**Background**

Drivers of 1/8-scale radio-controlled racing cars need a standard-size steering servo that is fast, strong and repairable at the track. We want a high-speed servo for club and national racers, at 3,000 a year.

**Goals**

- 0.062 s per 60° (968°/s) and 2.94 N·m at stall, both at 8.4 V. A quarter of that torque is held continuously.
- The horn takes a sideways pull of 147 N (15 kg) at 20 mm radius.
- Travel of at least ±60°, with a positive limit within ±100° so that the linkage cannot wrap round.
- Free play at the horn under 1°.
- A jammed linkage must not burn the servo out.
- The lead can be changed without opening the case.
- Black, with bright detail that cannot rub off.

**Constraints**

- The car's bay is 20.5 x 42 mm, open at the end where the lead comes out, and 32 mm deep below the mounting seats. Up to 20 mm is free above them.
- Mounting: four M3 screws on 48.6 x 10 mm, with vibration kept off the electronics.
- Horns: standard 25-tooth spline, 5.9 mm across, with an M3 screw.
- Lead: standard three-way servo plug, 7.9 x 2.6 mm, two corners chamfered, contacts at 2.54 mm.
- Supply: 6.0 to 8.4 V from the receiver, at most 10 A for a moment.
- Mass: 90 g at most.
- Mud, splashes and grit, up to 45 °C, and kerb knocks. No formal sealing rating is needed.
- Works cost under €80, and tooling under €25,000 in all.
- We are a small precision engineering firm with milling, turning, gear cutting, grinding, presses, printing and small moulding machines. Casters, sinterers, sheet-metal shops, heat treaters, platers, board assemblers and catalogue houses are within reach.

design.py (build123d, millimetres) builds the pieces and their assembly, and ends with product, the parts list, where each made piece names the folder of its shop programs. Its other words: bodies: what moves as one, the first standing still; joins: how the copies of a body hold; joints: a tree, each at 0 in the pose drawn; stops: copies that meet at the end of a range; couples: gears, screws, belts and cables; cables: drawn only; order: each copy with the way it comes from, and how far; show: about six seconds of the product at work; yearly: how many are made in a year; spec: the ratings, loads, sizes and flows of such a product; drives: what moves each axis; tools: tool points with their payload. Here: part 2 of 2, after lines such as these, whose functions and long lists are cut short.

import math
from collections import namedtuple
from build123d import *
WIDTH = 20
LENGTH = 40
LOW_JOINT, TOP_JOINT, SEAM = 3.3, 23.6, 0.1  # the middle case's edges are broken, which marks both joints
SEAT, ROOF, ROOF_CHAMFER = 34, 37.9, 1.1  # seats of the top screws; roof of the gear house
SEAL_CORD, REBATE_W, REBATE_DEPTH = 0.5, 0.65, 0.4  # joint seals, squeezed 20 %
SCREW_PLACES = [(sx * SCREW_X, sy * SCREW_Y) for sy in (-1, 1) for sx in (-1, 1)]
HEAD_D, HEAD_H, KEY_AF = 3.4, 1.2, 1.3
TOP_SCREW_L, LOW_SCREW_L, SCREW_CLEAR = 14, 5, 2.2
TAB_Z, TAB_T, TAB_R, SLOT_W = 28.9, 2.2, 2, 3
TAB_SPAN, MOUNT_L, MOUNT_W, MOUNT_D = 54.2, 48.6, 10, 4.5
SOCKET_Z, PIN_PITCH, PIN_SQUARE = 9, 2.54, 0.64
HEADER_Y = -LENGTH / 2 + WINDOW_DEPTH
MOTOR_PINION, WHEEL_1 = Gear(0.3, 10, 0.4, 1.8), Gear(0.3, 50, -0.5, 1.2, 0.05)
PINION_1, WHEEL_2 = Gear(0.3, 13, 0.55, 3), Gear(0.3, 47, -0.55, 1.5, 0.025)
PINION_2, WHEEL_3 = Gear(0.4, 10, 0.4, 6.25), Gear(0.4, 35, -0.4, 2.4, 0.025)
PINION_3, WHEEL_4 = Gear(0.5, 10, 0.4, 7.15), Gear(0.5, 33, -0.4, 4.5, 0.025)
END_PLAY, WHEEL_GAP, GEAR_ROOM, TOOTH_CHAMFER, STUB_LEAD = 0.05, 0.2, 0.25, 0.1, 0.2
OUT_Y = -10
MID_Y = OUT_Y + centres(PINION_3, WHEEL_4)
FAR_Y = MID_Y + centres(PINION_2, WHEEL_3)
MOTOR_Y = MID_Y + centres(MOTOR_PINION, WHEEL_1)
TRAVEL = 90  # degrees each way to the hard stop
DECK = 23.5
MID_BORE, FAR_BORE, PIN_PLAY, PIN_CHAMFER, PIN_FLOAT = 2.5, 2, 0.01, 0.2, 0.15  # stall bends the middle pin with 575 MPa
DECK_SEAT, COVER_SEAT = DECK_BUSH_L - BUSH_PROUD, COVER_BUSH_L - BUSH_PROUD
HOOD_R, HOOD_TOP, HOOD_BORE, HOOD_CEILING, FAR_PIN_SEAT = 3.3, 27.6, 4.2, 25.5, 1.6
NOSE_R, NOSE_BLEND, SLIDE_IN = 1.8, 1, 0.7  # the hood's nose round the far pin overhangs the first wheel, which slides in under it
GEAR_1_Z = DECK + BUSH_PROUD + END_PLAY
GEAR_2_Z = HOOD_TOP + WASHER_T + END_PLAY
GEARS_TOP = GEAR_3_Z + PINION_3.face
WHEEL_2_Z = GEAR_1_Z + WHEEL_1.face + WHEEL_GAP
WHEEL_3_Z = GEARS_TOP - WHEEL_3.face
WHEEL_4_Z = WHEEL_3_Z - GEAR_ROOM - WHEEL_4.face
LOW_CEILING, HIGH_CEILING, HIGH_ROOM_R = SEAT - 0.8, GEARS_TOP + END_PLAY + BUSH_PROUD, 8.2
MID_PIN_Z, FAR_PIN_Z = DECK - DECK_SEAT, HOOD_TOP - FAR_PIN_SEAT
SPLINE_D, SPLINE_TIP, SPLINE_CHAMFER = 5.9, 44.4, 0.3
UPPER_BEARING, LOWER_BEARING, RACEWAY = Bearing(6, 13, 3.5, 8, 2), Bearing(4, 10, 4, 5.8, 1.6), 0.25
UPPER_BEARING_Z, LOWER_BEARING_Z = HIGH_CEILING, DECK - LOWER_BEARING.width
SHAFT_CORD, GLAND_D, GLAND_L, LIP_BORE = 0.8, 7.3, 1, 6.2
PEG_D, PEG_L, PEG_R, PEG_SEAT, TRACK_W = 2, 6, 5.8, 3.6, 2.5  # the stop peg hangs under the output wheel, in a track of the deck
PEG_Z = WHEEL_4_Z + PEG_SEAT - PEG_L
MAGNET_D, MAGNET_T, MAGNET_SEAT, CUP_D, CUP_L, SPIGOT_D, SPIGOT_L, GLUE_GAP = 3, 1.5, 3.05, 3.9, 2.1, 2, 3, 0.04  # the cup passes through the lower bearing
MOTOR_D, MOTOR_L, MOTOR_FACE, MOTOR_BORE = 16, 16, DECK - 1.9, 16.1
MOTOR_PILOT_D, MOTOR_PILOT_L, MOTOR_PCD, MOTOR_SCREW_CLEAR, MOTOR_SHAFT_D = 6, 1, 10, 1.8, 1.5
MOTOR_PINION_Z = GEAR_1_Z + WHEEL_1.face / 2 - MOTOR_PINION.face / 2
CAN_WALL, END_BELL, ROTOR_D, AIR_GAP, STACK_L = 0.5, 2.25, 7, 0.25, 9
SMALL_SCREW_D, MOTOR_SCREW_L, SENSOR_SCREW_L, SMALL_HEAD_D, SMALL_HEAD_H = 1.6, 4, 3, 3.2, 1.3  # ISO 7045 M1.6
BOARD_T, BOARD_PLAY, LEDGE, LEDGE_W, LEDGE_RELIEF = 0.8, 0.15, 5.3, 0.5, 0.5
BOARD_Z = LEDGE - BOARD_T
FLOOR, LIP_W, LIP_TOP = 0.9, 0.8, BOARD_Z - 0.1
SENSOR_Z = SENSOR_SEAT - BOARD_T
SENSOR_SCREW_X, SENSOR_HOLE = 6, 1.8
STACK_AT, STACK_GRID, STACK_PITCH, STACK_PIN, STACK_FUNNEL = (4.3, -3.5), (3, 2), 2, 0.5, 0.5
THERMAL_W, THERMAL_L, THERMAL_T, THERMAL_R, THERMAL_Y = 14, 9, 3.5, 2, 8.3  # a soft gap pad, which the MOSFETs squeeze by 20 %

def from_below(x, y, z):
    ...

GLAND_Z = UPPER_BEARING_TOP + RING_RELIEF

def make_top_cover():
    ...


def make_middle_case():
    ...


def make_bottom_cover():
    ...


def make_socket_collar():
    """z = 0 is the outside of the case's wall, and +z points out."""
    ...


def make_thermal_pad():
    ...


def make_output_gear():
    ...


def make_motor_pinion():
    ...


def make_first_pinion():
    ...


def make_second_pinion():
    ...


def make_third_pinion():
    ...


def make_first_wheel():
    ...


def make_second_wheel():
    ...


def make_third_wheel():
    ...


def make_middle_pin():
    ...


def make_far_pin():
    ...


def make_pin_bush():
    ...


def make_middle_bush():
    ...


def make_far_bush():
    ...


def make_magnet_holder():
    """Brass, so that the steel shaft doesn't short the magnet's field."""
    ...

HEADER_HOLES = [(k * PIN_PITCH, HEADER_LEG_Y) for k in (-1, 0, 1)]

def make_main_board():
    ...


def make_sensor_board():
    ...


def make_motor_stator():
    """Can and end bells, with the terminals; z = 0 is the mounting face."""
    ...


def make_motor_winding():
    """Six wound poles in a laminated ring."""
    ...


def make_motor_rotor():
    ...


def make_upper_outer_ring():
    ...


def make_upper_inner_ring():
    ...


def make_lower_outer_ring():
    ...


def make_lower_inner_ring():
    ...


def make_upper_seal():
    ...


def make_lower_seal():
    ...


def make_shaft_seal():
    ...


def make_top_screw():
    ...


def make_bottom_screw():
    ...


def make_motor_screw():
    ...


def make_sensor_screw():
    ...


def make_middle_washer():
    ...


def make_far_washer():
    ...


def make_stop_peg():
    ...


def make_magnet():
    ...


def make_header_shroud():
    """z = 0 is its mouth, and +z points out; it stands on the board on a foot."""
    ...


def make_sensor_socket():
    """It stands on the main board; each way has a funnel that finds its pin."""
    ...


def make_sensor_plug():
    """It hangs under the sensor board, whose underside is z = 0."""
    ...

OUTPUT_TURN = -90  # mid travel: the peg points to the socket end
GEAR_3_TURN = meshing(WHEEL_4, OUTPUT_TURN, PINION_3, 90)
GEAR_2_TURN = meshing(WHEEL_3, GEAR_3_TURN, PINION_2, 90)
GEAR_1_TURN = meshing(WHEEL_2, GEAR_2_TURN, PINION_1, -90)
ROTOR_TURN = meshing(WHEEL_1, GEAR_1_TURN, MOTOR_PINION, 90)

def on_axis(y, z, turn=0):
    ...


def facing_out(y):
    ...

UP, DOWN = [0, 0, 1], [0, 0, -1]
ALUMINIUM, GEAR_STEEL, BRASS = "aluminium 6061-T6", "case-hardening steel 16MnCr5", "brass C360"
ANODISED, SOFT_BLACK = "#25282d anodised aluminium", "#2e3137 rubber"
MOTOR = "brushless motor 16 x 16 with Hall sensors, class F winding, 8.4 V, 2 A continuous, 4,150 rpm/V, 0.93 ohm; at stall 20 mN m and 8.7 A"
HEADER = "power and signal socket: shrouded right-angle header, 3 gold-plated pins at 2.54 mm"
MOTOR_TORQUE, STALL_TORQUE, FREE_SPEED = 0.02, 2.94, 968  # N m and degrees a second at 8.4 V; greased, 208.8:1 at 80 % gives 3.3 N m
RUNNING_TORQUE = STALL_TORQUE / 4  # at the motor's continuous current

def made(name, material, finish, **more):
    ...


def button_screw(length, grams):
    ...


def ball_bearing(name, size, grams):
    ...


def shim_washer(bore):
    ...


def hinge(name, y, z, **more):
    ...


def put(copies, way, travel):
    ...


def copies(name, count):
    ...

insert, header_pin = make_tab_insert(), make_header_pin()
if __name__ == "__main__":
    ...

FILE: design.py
    top_screw, bottom_screw, motor_screw, sensor_screw = make_top_screw(), make_bottom_screw(), make_motor_screw(), make_sensor_screw()
    assembly = Compound(children=[
        Location((0, 0, 0)) * make_middle_case(),  # Middle case-1
        Location((0, 0, 0)) * make_top_cover(),  # Top cover-1
        Location((0, 0, 0)) * make_bottom_cover(),  # Bottom cover-1
        on_axis(-MOUNT_L / 2, TAB_Z + TAB_T / 2, 180) * insert,  # Tab insert-1
        on_axis(MOUNT_L / 2, TAB_Z + TAB_T / 2) * insert,  # Tab insert-2
        facing_out(-LENGTH / 2) * make_socket_collar(),  # Socket collar-1
        *[Location((x, y, SEAT)) * top_screw for x, y in SCREW_PLACES],  # Top screw
        *[from_below(x, y, HEAD_H) * bottom_screw for x, y in SCREW_PLACES],  # Bottom screw
        on_axis(0, TOP_JOINT + REBATE_DEPTH / 2) * make_upper_seal(),  # Upper seal-1
        on_axis(0, LOW_JOINT + REBATE_DEPTH / 2) * make_lower_seal(),  # Lower seal-1
        on_axis(OUT_Y, GLAND_Z + GLAND_L / 2) * make_shaft_seal(),  # Shaft seal-1
        on_axis(OUT_Y, LOWER_BEARING_Z, OUTPUT_TURN) * make_output_gear(),  # Output gear-1
        on_axis(OUT_Y - PEG_R, PEG_Z) * make_stop_peg(),  # Stop peg-1
        on_axis(OUT_Y, LOWER_BEARING_Z - CUP_L) * make_magnet_holder(),  # Magnet holder-1
        on_axis(OUT_Y, LOWER_BEARING_Z - CUP_L) * make_magnet(),  # Magnet-1
        on_axis(OUT_Y, UPPER_BEARING_Z) * make_upper_outer_ring(),  # Upper bearing outer ring-1
        on_axis(OUT_Y, UPPER_BEARING_Z) * make_upper_inner_ring(),  # Upper bearing inner ring-1
        on_axis(OUT_Y, LOWER_BEARING_Z) * make_lower_outer_ring(),  # Lower bearing outer ring-1
        on_axis(OUT_Y, LOWER_BEARING_Z) * make_lower_inner_ring(),  # Lower bearing inner ring-1
        on_axis(MID_Y, MID_PIN_Z) * make_pin_bush(),  # Pin bush-1
        from_below(0, MID_Y, HIGH_CEILING + COVER_SEAT) * make_middle_bush(),  # Middle bush-1
        from_below(0, FAR_Y, HIGH_CEILING + COVER_SEAT) * make_far_bush(),  # Far bush-1
        on_axis(MID_Y, GEAR_1_Z + PINION_1.face + END_PLAY / 2) * make_middle_washer(),  # Middle washer-1
        on_axis(FAR_Y, HOOD_TOP) * make_far_washer(),  # Far washer-1
        on_axis(MID_Y, MID_PIN_Z) * make_middle_pin(),  # Middle pin-1
        on_axis(FAR_Y, FAR_PIN_Z) * make_far_pin(),  # Far pin-1
        on_axis(MID_Y, GEAR_1_Z, GEAR_1_TURN) * make_first_wheel(),  # First wheel-1
        on_axis(MID_Y, GEAR_1_Z, GEAR_1_TURN) * make_first_pinion(),  # First pinion-1
        on_axis(FAR_Y, WHEEL_2_Z, GEAR_2_TURN) * make_second_wheel(),  # Second wheel-1
        on_axis(FAR_Y, GEAR_2_Z, GEAR_2_TURN) * make_second_pinion(),  # Second pinion-1
        on_axis(MID_Y, GEARS_TOP, GEAR_3_TURN) * Rot(180, 0, 0) * make_third_wheel(),  # Third wheel-1
        on_axis(MID_Y, GEARS_TOP, GEAR_3_TURN) * Rot(180, 0, 0) * make_third_pinion(),  # Third pinion-1
        on_axis(MOTOR_Y, MOTOR_FACE) * make_motor_stator(),  # Motor stator-1
        on_axis(MOTOR_Y, MOTOR_FACE - MOTOR_L / 2, 30) * make_motor_winding(),  # Motor winding-1
        on_axis(MOTOR_Y, MOTOR_FACE, ROTOR_TURN) * make_motor_rotor(),  # Motor rotor-1
        on_axis(MOTOR_Y, MOTOR_PINION_Z, ROTOR_TURN) * make_motor_pinion(),  # Motor pinion-1
        *[Location((side * MOTOR_PCD / 2, MOTOR_Y, DECK)) * motor_screw for side in (-1, 1)],  # Motor screw
        on_axis(0, BOARD_Z) * make_main_board(),  # Main board-1
        on_axis(OUT_Y, SENSOR_Z) * make_sensor_board(),  # Sensor board-1
        *[from_below(side * SENSOR_SCREW_X, OUT_Y, SENSOR_Z) * sensor_screw for side in (-1, 1)],  # Sensor screw
        facing_out(HEADER_Y) * make_header_shroud(),  # Header shroud-1
        *[Location((x, y, SOCKET_Z)) * header_pin for x, y in HEADER_HOLES],  # Header pin
        Location((*STACK_AT, LEDGE)) * make_sensor_socket(),  # Sensor socket-1
        Location((*STACK_AT, SENSOR_Z)) * make_sensor_plug(),  # Sensor plug-1
        on_axis(THERMAL_Y, FLOOR) * make_thermal_pad(),  # Thermal pad-1
    ])

product = {
    "name": "High-speed brushless RC servo, 25T",
    "yearly": 3000,
    "pieces": {
        **made("Middle case", ALUMINIUM, ANODISED, inside="aluminium"),
        **made("Top cover", ALUMINIUM, ANODISED),
        **made("Bottom cover", ALUMINIUM, ANODISED),
        **made("Tab insert", "TPU", SOFT_BLACK),
        **made("Socket collar", "rubber NBR", SOFT_BLACK),
        **made("Thermal pad", "silicone", "#7f9bb3 rubber"),
        **made("Output gear", GEAR_STEEL, "steel"),
        **made("Motor pinion", GEAR_STEEL, "steel"),
        **made("First wheel", GEAR_STEEL, "steel"),
        **made("First pinion", GEAR_STEEL, "steel"),
        **made("Second wheel", GEAR_STEEL, "steel"),
        **made("Second pinion", GEAR_STEEL, "steel"),
        **made("Third wheel", GEAR_STEEL, "steel"),
        **made("Third pinion", GEAR_STEEL, "steel"),
        **made("Middle pin", "bearing steel 100Cr6", "steel"),
        **made("Far pin", "bearing steel 100Cr6", "steel"),
        **made("Pin bush", BRASS, "brass"),
        **made("Middle bush", BRASS, "brass"),
        **made("Far bush", BRASS, "brass"),
        **made("Magnet holder", BRASS, "brass"),
        **made("Main board", "FR4", "green plastic"),
        **made("Sensor board", "FR4", "green plastic"),
        "Motor stator": {"bought": MOTOR, "finish": "steel", "grams": 6, "threads": [
            {"male": False, "d": SMALL_SCREW_D, "pitch": 0.35, "from": [side * MOTOR_PCD / 2, 0, 0], "to": [side * MOTOR_PCD / 2, 0, -END_BELL]} for side in (-1, 1)]},
        "Motor winding": {"bought": MOTOR, "finish": "copper", "grams": 8},
        "Motor rotor": {"bought": MOTOR, "finish": "blackened steel", "grams": 3},
        "Upper bearing outer ring": ball_bearing("L-1360, open,", UPPER_BEARING, 1.4),
        "Upper bearing inner ring": ball_bearing("L-1360, open,", UPPER_BEARING, 0.45),
        "Lower bearing outer ring": ball_bearing("MR104ZZ", LOWER_BEARING, 1.05),
        "Lower bearing inner ring": ball_bearing("MR104ZZ", LOWER_BEARING, 0.28),
        "Middle washer": shim_washer(MID_BORE),
        "Far washer": shim_washer(FAR_BORE),
        "Top screw": button_screw(TOP_SCREW_L, 0.35),
        "Bottom screw": button_screw(LOW_SCREW_L, 0.19),
        "Motor screw": {"bought": "ISO7045 M1.6x4"},  # this and the sensor screw are set with thread-locker
        "Sensor screw": {"bought": "ISO7045 M1.6x3"},
        "Upper seal": {"bought": "O-ring 29 x 0.5, stretched round the deck", "material": "rubber NBR", "finish": "black rubber", "grams": 0.02},
        "Lower seal": {"bought": "O-ring 30 x 0.5, stretched round the lip", "material": "rubber NBR", "finish": "black rubber", "grams": 0.02},
        "Shaft seal": {"bought": "ORING 6x0.8"},
        "Stop peg": {"bought": "hardened and ground dowel pin ISO 8734 2 m6 x 6", "material": "bearing steel 100Cr6", "finish": "steel", "grams": 0.15},
        "Magnet": {"bought": "neodymium magnet 3 x 1.5, grade N35SH for 150 C, diametrally magnetised", "finish": "nickel", "grams": 0.08},
        "Header shroud": {"bought": HEADER, "material": "PA6", "finish": "#111114 plastic", "grams": 0.3},
        "Header pin": {"bought": HEADER, "material": "brass C260", "finish": "gold", "grams": 0.05},
        "Sensor socket": {"bought": "board-to-board socket, 2 x 3 ways at 2 mm, 6.35 high, surface mount", "material": "PA6", "finish": "black plastic", "grams": 0.2},
        "Sensor plug": {"bought": "board-to-board pin header, 2 x 3 gold-plated pins at 2 mm", "material": "PA6", "finish": "black plastic", "grams": 0.15},
    },
    "bodies": {
        "case": ["Middle case-1"],
        "output": ["Output gear-1", "Stop peg-1", "Magnet holder-1", "Magnet-1", "Upper bearing inner ring-1", "Lower bearing inner ring-1"],
        "third gear": ["Third wheel-1", "Third pinion-1"],
        "second gear": ["Second wheel-1", "Second pinion-1"],
        "first gear": ["First wheel-1", "First pinion-1"],
        "rotor": ["Motor rotor-1", "Motor pinion-1"],
    },
    "joins": [
        ["First wheel-1", "First pinion-1", "press"], ["Second wheel-1", "Second pinion-1", "press"], ["Third wheel-1", "Third pinion-1", "press"],
        ["Motor pinion-1", "Motor rotor-1", "glue"],  # retaining compound for 175 C; the flat carries the torque
        ["Stop peg-1", "Output gear-1", "glue"], ["Magnet holder-1", "Output gear-1", "glue"], ["Magnet-1", "Magnet holder-1", "glue"],
        ["Upper bearing outer ring-1", "Top cover-1", "press"], ["Lower bearing outer ring-1", "Middle case-1", "press"],
        ["Pin bush-1", "Middle case-1", "press"], ["Middle bush-1", "Top cover-1", "press"], ["Far bush-1", "Top cover-1", "press"],
        ["Tab insert-1", "Top cover-1", "snap"], ["Tab insert-2", "Top cover-1", "snap"], ["Socket collar-1", "Middle case-1", "snap"],
        *[[pin_copy, "Main board-1", "solder"] for pin_copy in copies("Header pin", 3)],
        ["Header shroud-1", "Main board-1", "glue"],  # its foot takes the plug's push, which would bend the pins
        ["Motor stator-1", "Main board-1", "solder"], ["Sensor socket-1", "Main board-1", "solder"], ["Sensor plug-1", "Sensor board-1", "solder"],
        ["Thermal pad-1", "Bottom cover-1", "glue"],
    ],
    "joints": [
        hinge("output", OUT_Y, WHEEL_4_Z, range=[-TRAVEL, TRAVEL]),
        hinge("third gear", MID_Y, WHEEL_3_Z),
        hinge("second gear", FAR_Y, GEAR_2_Z),
        hinge("first gear", MID_Y, GEAR_1_Z),
        hinge("rotor", MOTOR_Y, MOTOR_FACE),
    ],
    "stops": [{"joint": "output", "at": side * TRAVEL, "between": ["Stop peg-1", "Middle case-1"]} for side in (-1, 1)],
    "couples": [
        {"follows": "third gear", "drive": "output", "ratio": -WHEEL_4.teeth / PINION_3.teeth, "between": ["Third pinion-1", "Output gear-1"]},
        {"follows": "second gear", "drive": "third gear", "ratio": -WHEEL_3.teeth / PINION_2.teeth, "between": ["Second pinion-1", "Third wheel-1"]},
        {"follows": "first gear", "drive": "second gear", "ratio": -WHEEL_2.teeth / PINION_1.teeth, "between": ["First pinion-1", "Second wheel-1"]},
        {"follows": "rotor", "drive": "first gear", "ratio": -WHEEL_1.teeth / MOTOR_PINION.teeth, "between": ["Motor pinion-1", "First wheel-1"]},
    ],
    "drives": [{"joint": "output", "by": ["Motor stator-1", "Motor rotor-1"], "rated": RUNNING_TORQUE, "peak": STALL_TORQUE, "speed": FREE_SPEED, "brake": False}],
    # The 15 kg are a sideways pull of 147 N at stall, 20 mm out on the user's horn, and no weight on the shaft's end
    "tools": [{"on": "Output gear-1", "at": [0, OUT_Y, SPLINE_TIP], "payload_kg": 15}],
    # Supply rails, and what reaches each part:
    #   VBAT, 6.0 to 8.4 V, 2 A continuous and 8.7 A at stall: from the receiver, through the header's middle pin and an inner plane, to the three half bridges.
    #   +5V, 40 mA: from the regulator on the main board to the controller, the current amplifier, the Hall sensors and the angle sensor.
    #   Motor: its three phase terminals are soldered into the half bridges' outputs. The return passes a 3 milliohm shunt, whose own pair of sense tracks
    #     feeds an amplifier of gain 50: 0.15 V an ampere, read in the middle of each on-time against 2.5 V, 16 mA a count.
    #     Stall puts 70 W into 2 g of live copper (0.77 J/K). The controller sums the heat above the continuous 2 A and allows 20 J, or 26 K:
    #     8.7 A for 0.3 s, or 4 A for 1.8 s. Then it holds 2 A, whose 5 W keep the hot winding some 35 K above the case.
    #     In a reversal the bridge first shorts the winding, and the reverse duty rises only as the Hall sensors show the rotor slowing: 8.7 A at most.
    #   Thermistor: beside the motor's terminals, to an analogue input. The current folds back from 70 C and is cut at 85 C, so the winding stays under 135 C.
    #   Hall sensors: five terminals (+5V, ground, A, B, C), soldered into the main board, to three inputs of the controller.
    #   Angle sensor: +5V, ground, clock, data and select, through the board-to-board plug to the controller's serial port.
    #     It gives the whole turn as a 14-bit number, from which the taught centre is subtracted modulo one turn: the magnet may lie at any angle.
    #   Command: the header's third pin, through a resistor, to a comparator that starts and stops a timer.
    #   There is no brake, fuse or stop button: loss of pulses or a short cuts the bridge. Boards and terminals join directly, so there are no wires inside.
    "cables": [],
    "order": [
        put(["Middle case-1"], UP, 30),
        put(["Lower bearing outer ring-1", "Lower bearing inner ring-1"], UP, 12),
        put(["Pin bush-1"], UP, 10),  # each bush is reamed again once it is pressed in
        {"group": "sensor", "steps": [put(["Sensor board-1"], UP, 10), put(["Sensor plug-1"], DOWN, 6)]},
        put(["@sensor"], DOWN, 22),
        put(copies("Sensor screw", 2), DOWN, 24),
        # The motor is soldered to the main board in the open, in a fixture that holds it by its screw holes and the board by its edges.
        # The controller is programmed and the unit run there. It then fits the case one way round only, and plugs onto the sensor board as it goes in.
        {"group": "drive", "steps": [
            put(["Main board-1"], UP, 10), put(["Sensor socket-1"], UP, 8), put(["Header shroud-1", *copies("Header pin", 3)], UP, 10),
            put(["Motor stator-1", "Motor winding-1", "Motor rotor-1"], UP, 10), put(["Motor pinion-1"], UP, 6)]},
        put(["@drive"], DOWN, 28),
        put(copies("Motor screw", 2), UP, 12),
        put(["Socket collar-1"], [0, -1, 0], 8),
        {"group": "base", "steps": [put(["Bottom cover-1"], UP, 10), put(["Thermal pad-1"], UP, 6), put(["Lower seal-1"], UP, 6)]},
        put(["@base"], DOWN, 8),
        put(copies("Bottom screw", 4), DOWN, 10),
        # Each gear's bore is lapped to size after its wheel is pressed on. Bores, pins, washers and teeth are greased as they go in.
        {"group": "first gear", "steps": [put(["First pinion-1"], UP, 6), put(["First wheel-1"], DOWN, 4)]},
        {"put": ["@first gear"], "path": [[0, -SLIDE_IN, 0], [0, 0, 12]]},
        put(["Middle pin-1", "Far pin-1"], UP, 10),
        put(["Middle washer-1", "Far washer-1"], UP, 14),
        {"group": "second gear", "steps": [put(["Second pinion-1"], UP, 10), put(["Second wheel-1"], DOWN, 4)]},
        put(["@second gear"], UP, 16),
        {"group": "output", "steps": [put(["Output gear-1"], UP, 25), put(["Stop peg-1"], DOWN, 14), put(["Magnet holder-1"], DOWN, 6), put(["Magnet-1"], DOWN, 4)]},
        put(["@output"], UP, 22),
        {"group": "third gear", "steps": [put(["Third pinion-1"], UP, 10), put(["Third wheel-1"], UP, 5)]},
        put(["@third gear"], UP, 20),
        put(["Upper seal-1"], UP, 24),
        {"group": "cover", "steps": [  # the shaft seal and the open bearing are greased
            put(["Top cover-1"], UP, 20), put(["Shaft seal-1"], DOWN, 20),
            put(["Upper bearing outer ring-1", "Upper bearing inner ring-1"], DOWN, 20), put(["Middle bush-1", "Far bush-1"], DOWN, 18)]},
        put(["@cover"], UP, 24),
        put(copies("Top screw", 4), UP, 26),
        put(["Tab insert-1"], [0, -1, 0], 10),
        put(["Tab insert-2"], [0, 1, 0], 10),
        # Last, the closed servo is taught through its socket: on a code at the signal pin it creeps to both hard stops at 0.5 A,
        # and stores their middle as the centre, with end points 5 degrees short of them. Untaught, it does not follow pulses.
    ],
    "show": [
        {"move": {"output": 85}, "seconds": 1.2}, {"move": {"output": -85}, "seconds": 1.8},
        {"move": {"output": 45}, "seconds": 0.8}, {"move": {"output": -45}, "seconds": 0.6},
        {"move": {"output": 15}, "seconds": 0.6}, {"move": {"output": 0}, "seconds": 1},
    ],
    "spec": {
        "size": [TAB_SPAN, WIDTH, SPLINE_TIP], "grams": 79, "volts": 8.4, "watts": 17,  # the continuous 2 A
        "work": [{"drive": "rotor", "by": "motor", "out": "output", "travel": 2 * TRAVEL, "newtons": STALL_TORQUE * 1000, "rated": MOTOR_TORQUE * 1000}],  # both at stall
        "mates": [["Output gear-1", "M3"]],
        "loads": [{"joint": "output", "newton_metres": STALL_TORQUE}, {"on": "Output gear-1", "newtons": 147, "way": [1, 0, 0], "at": [0, OUT_Y, SPLINE_TIP - 2]}],
    },
}
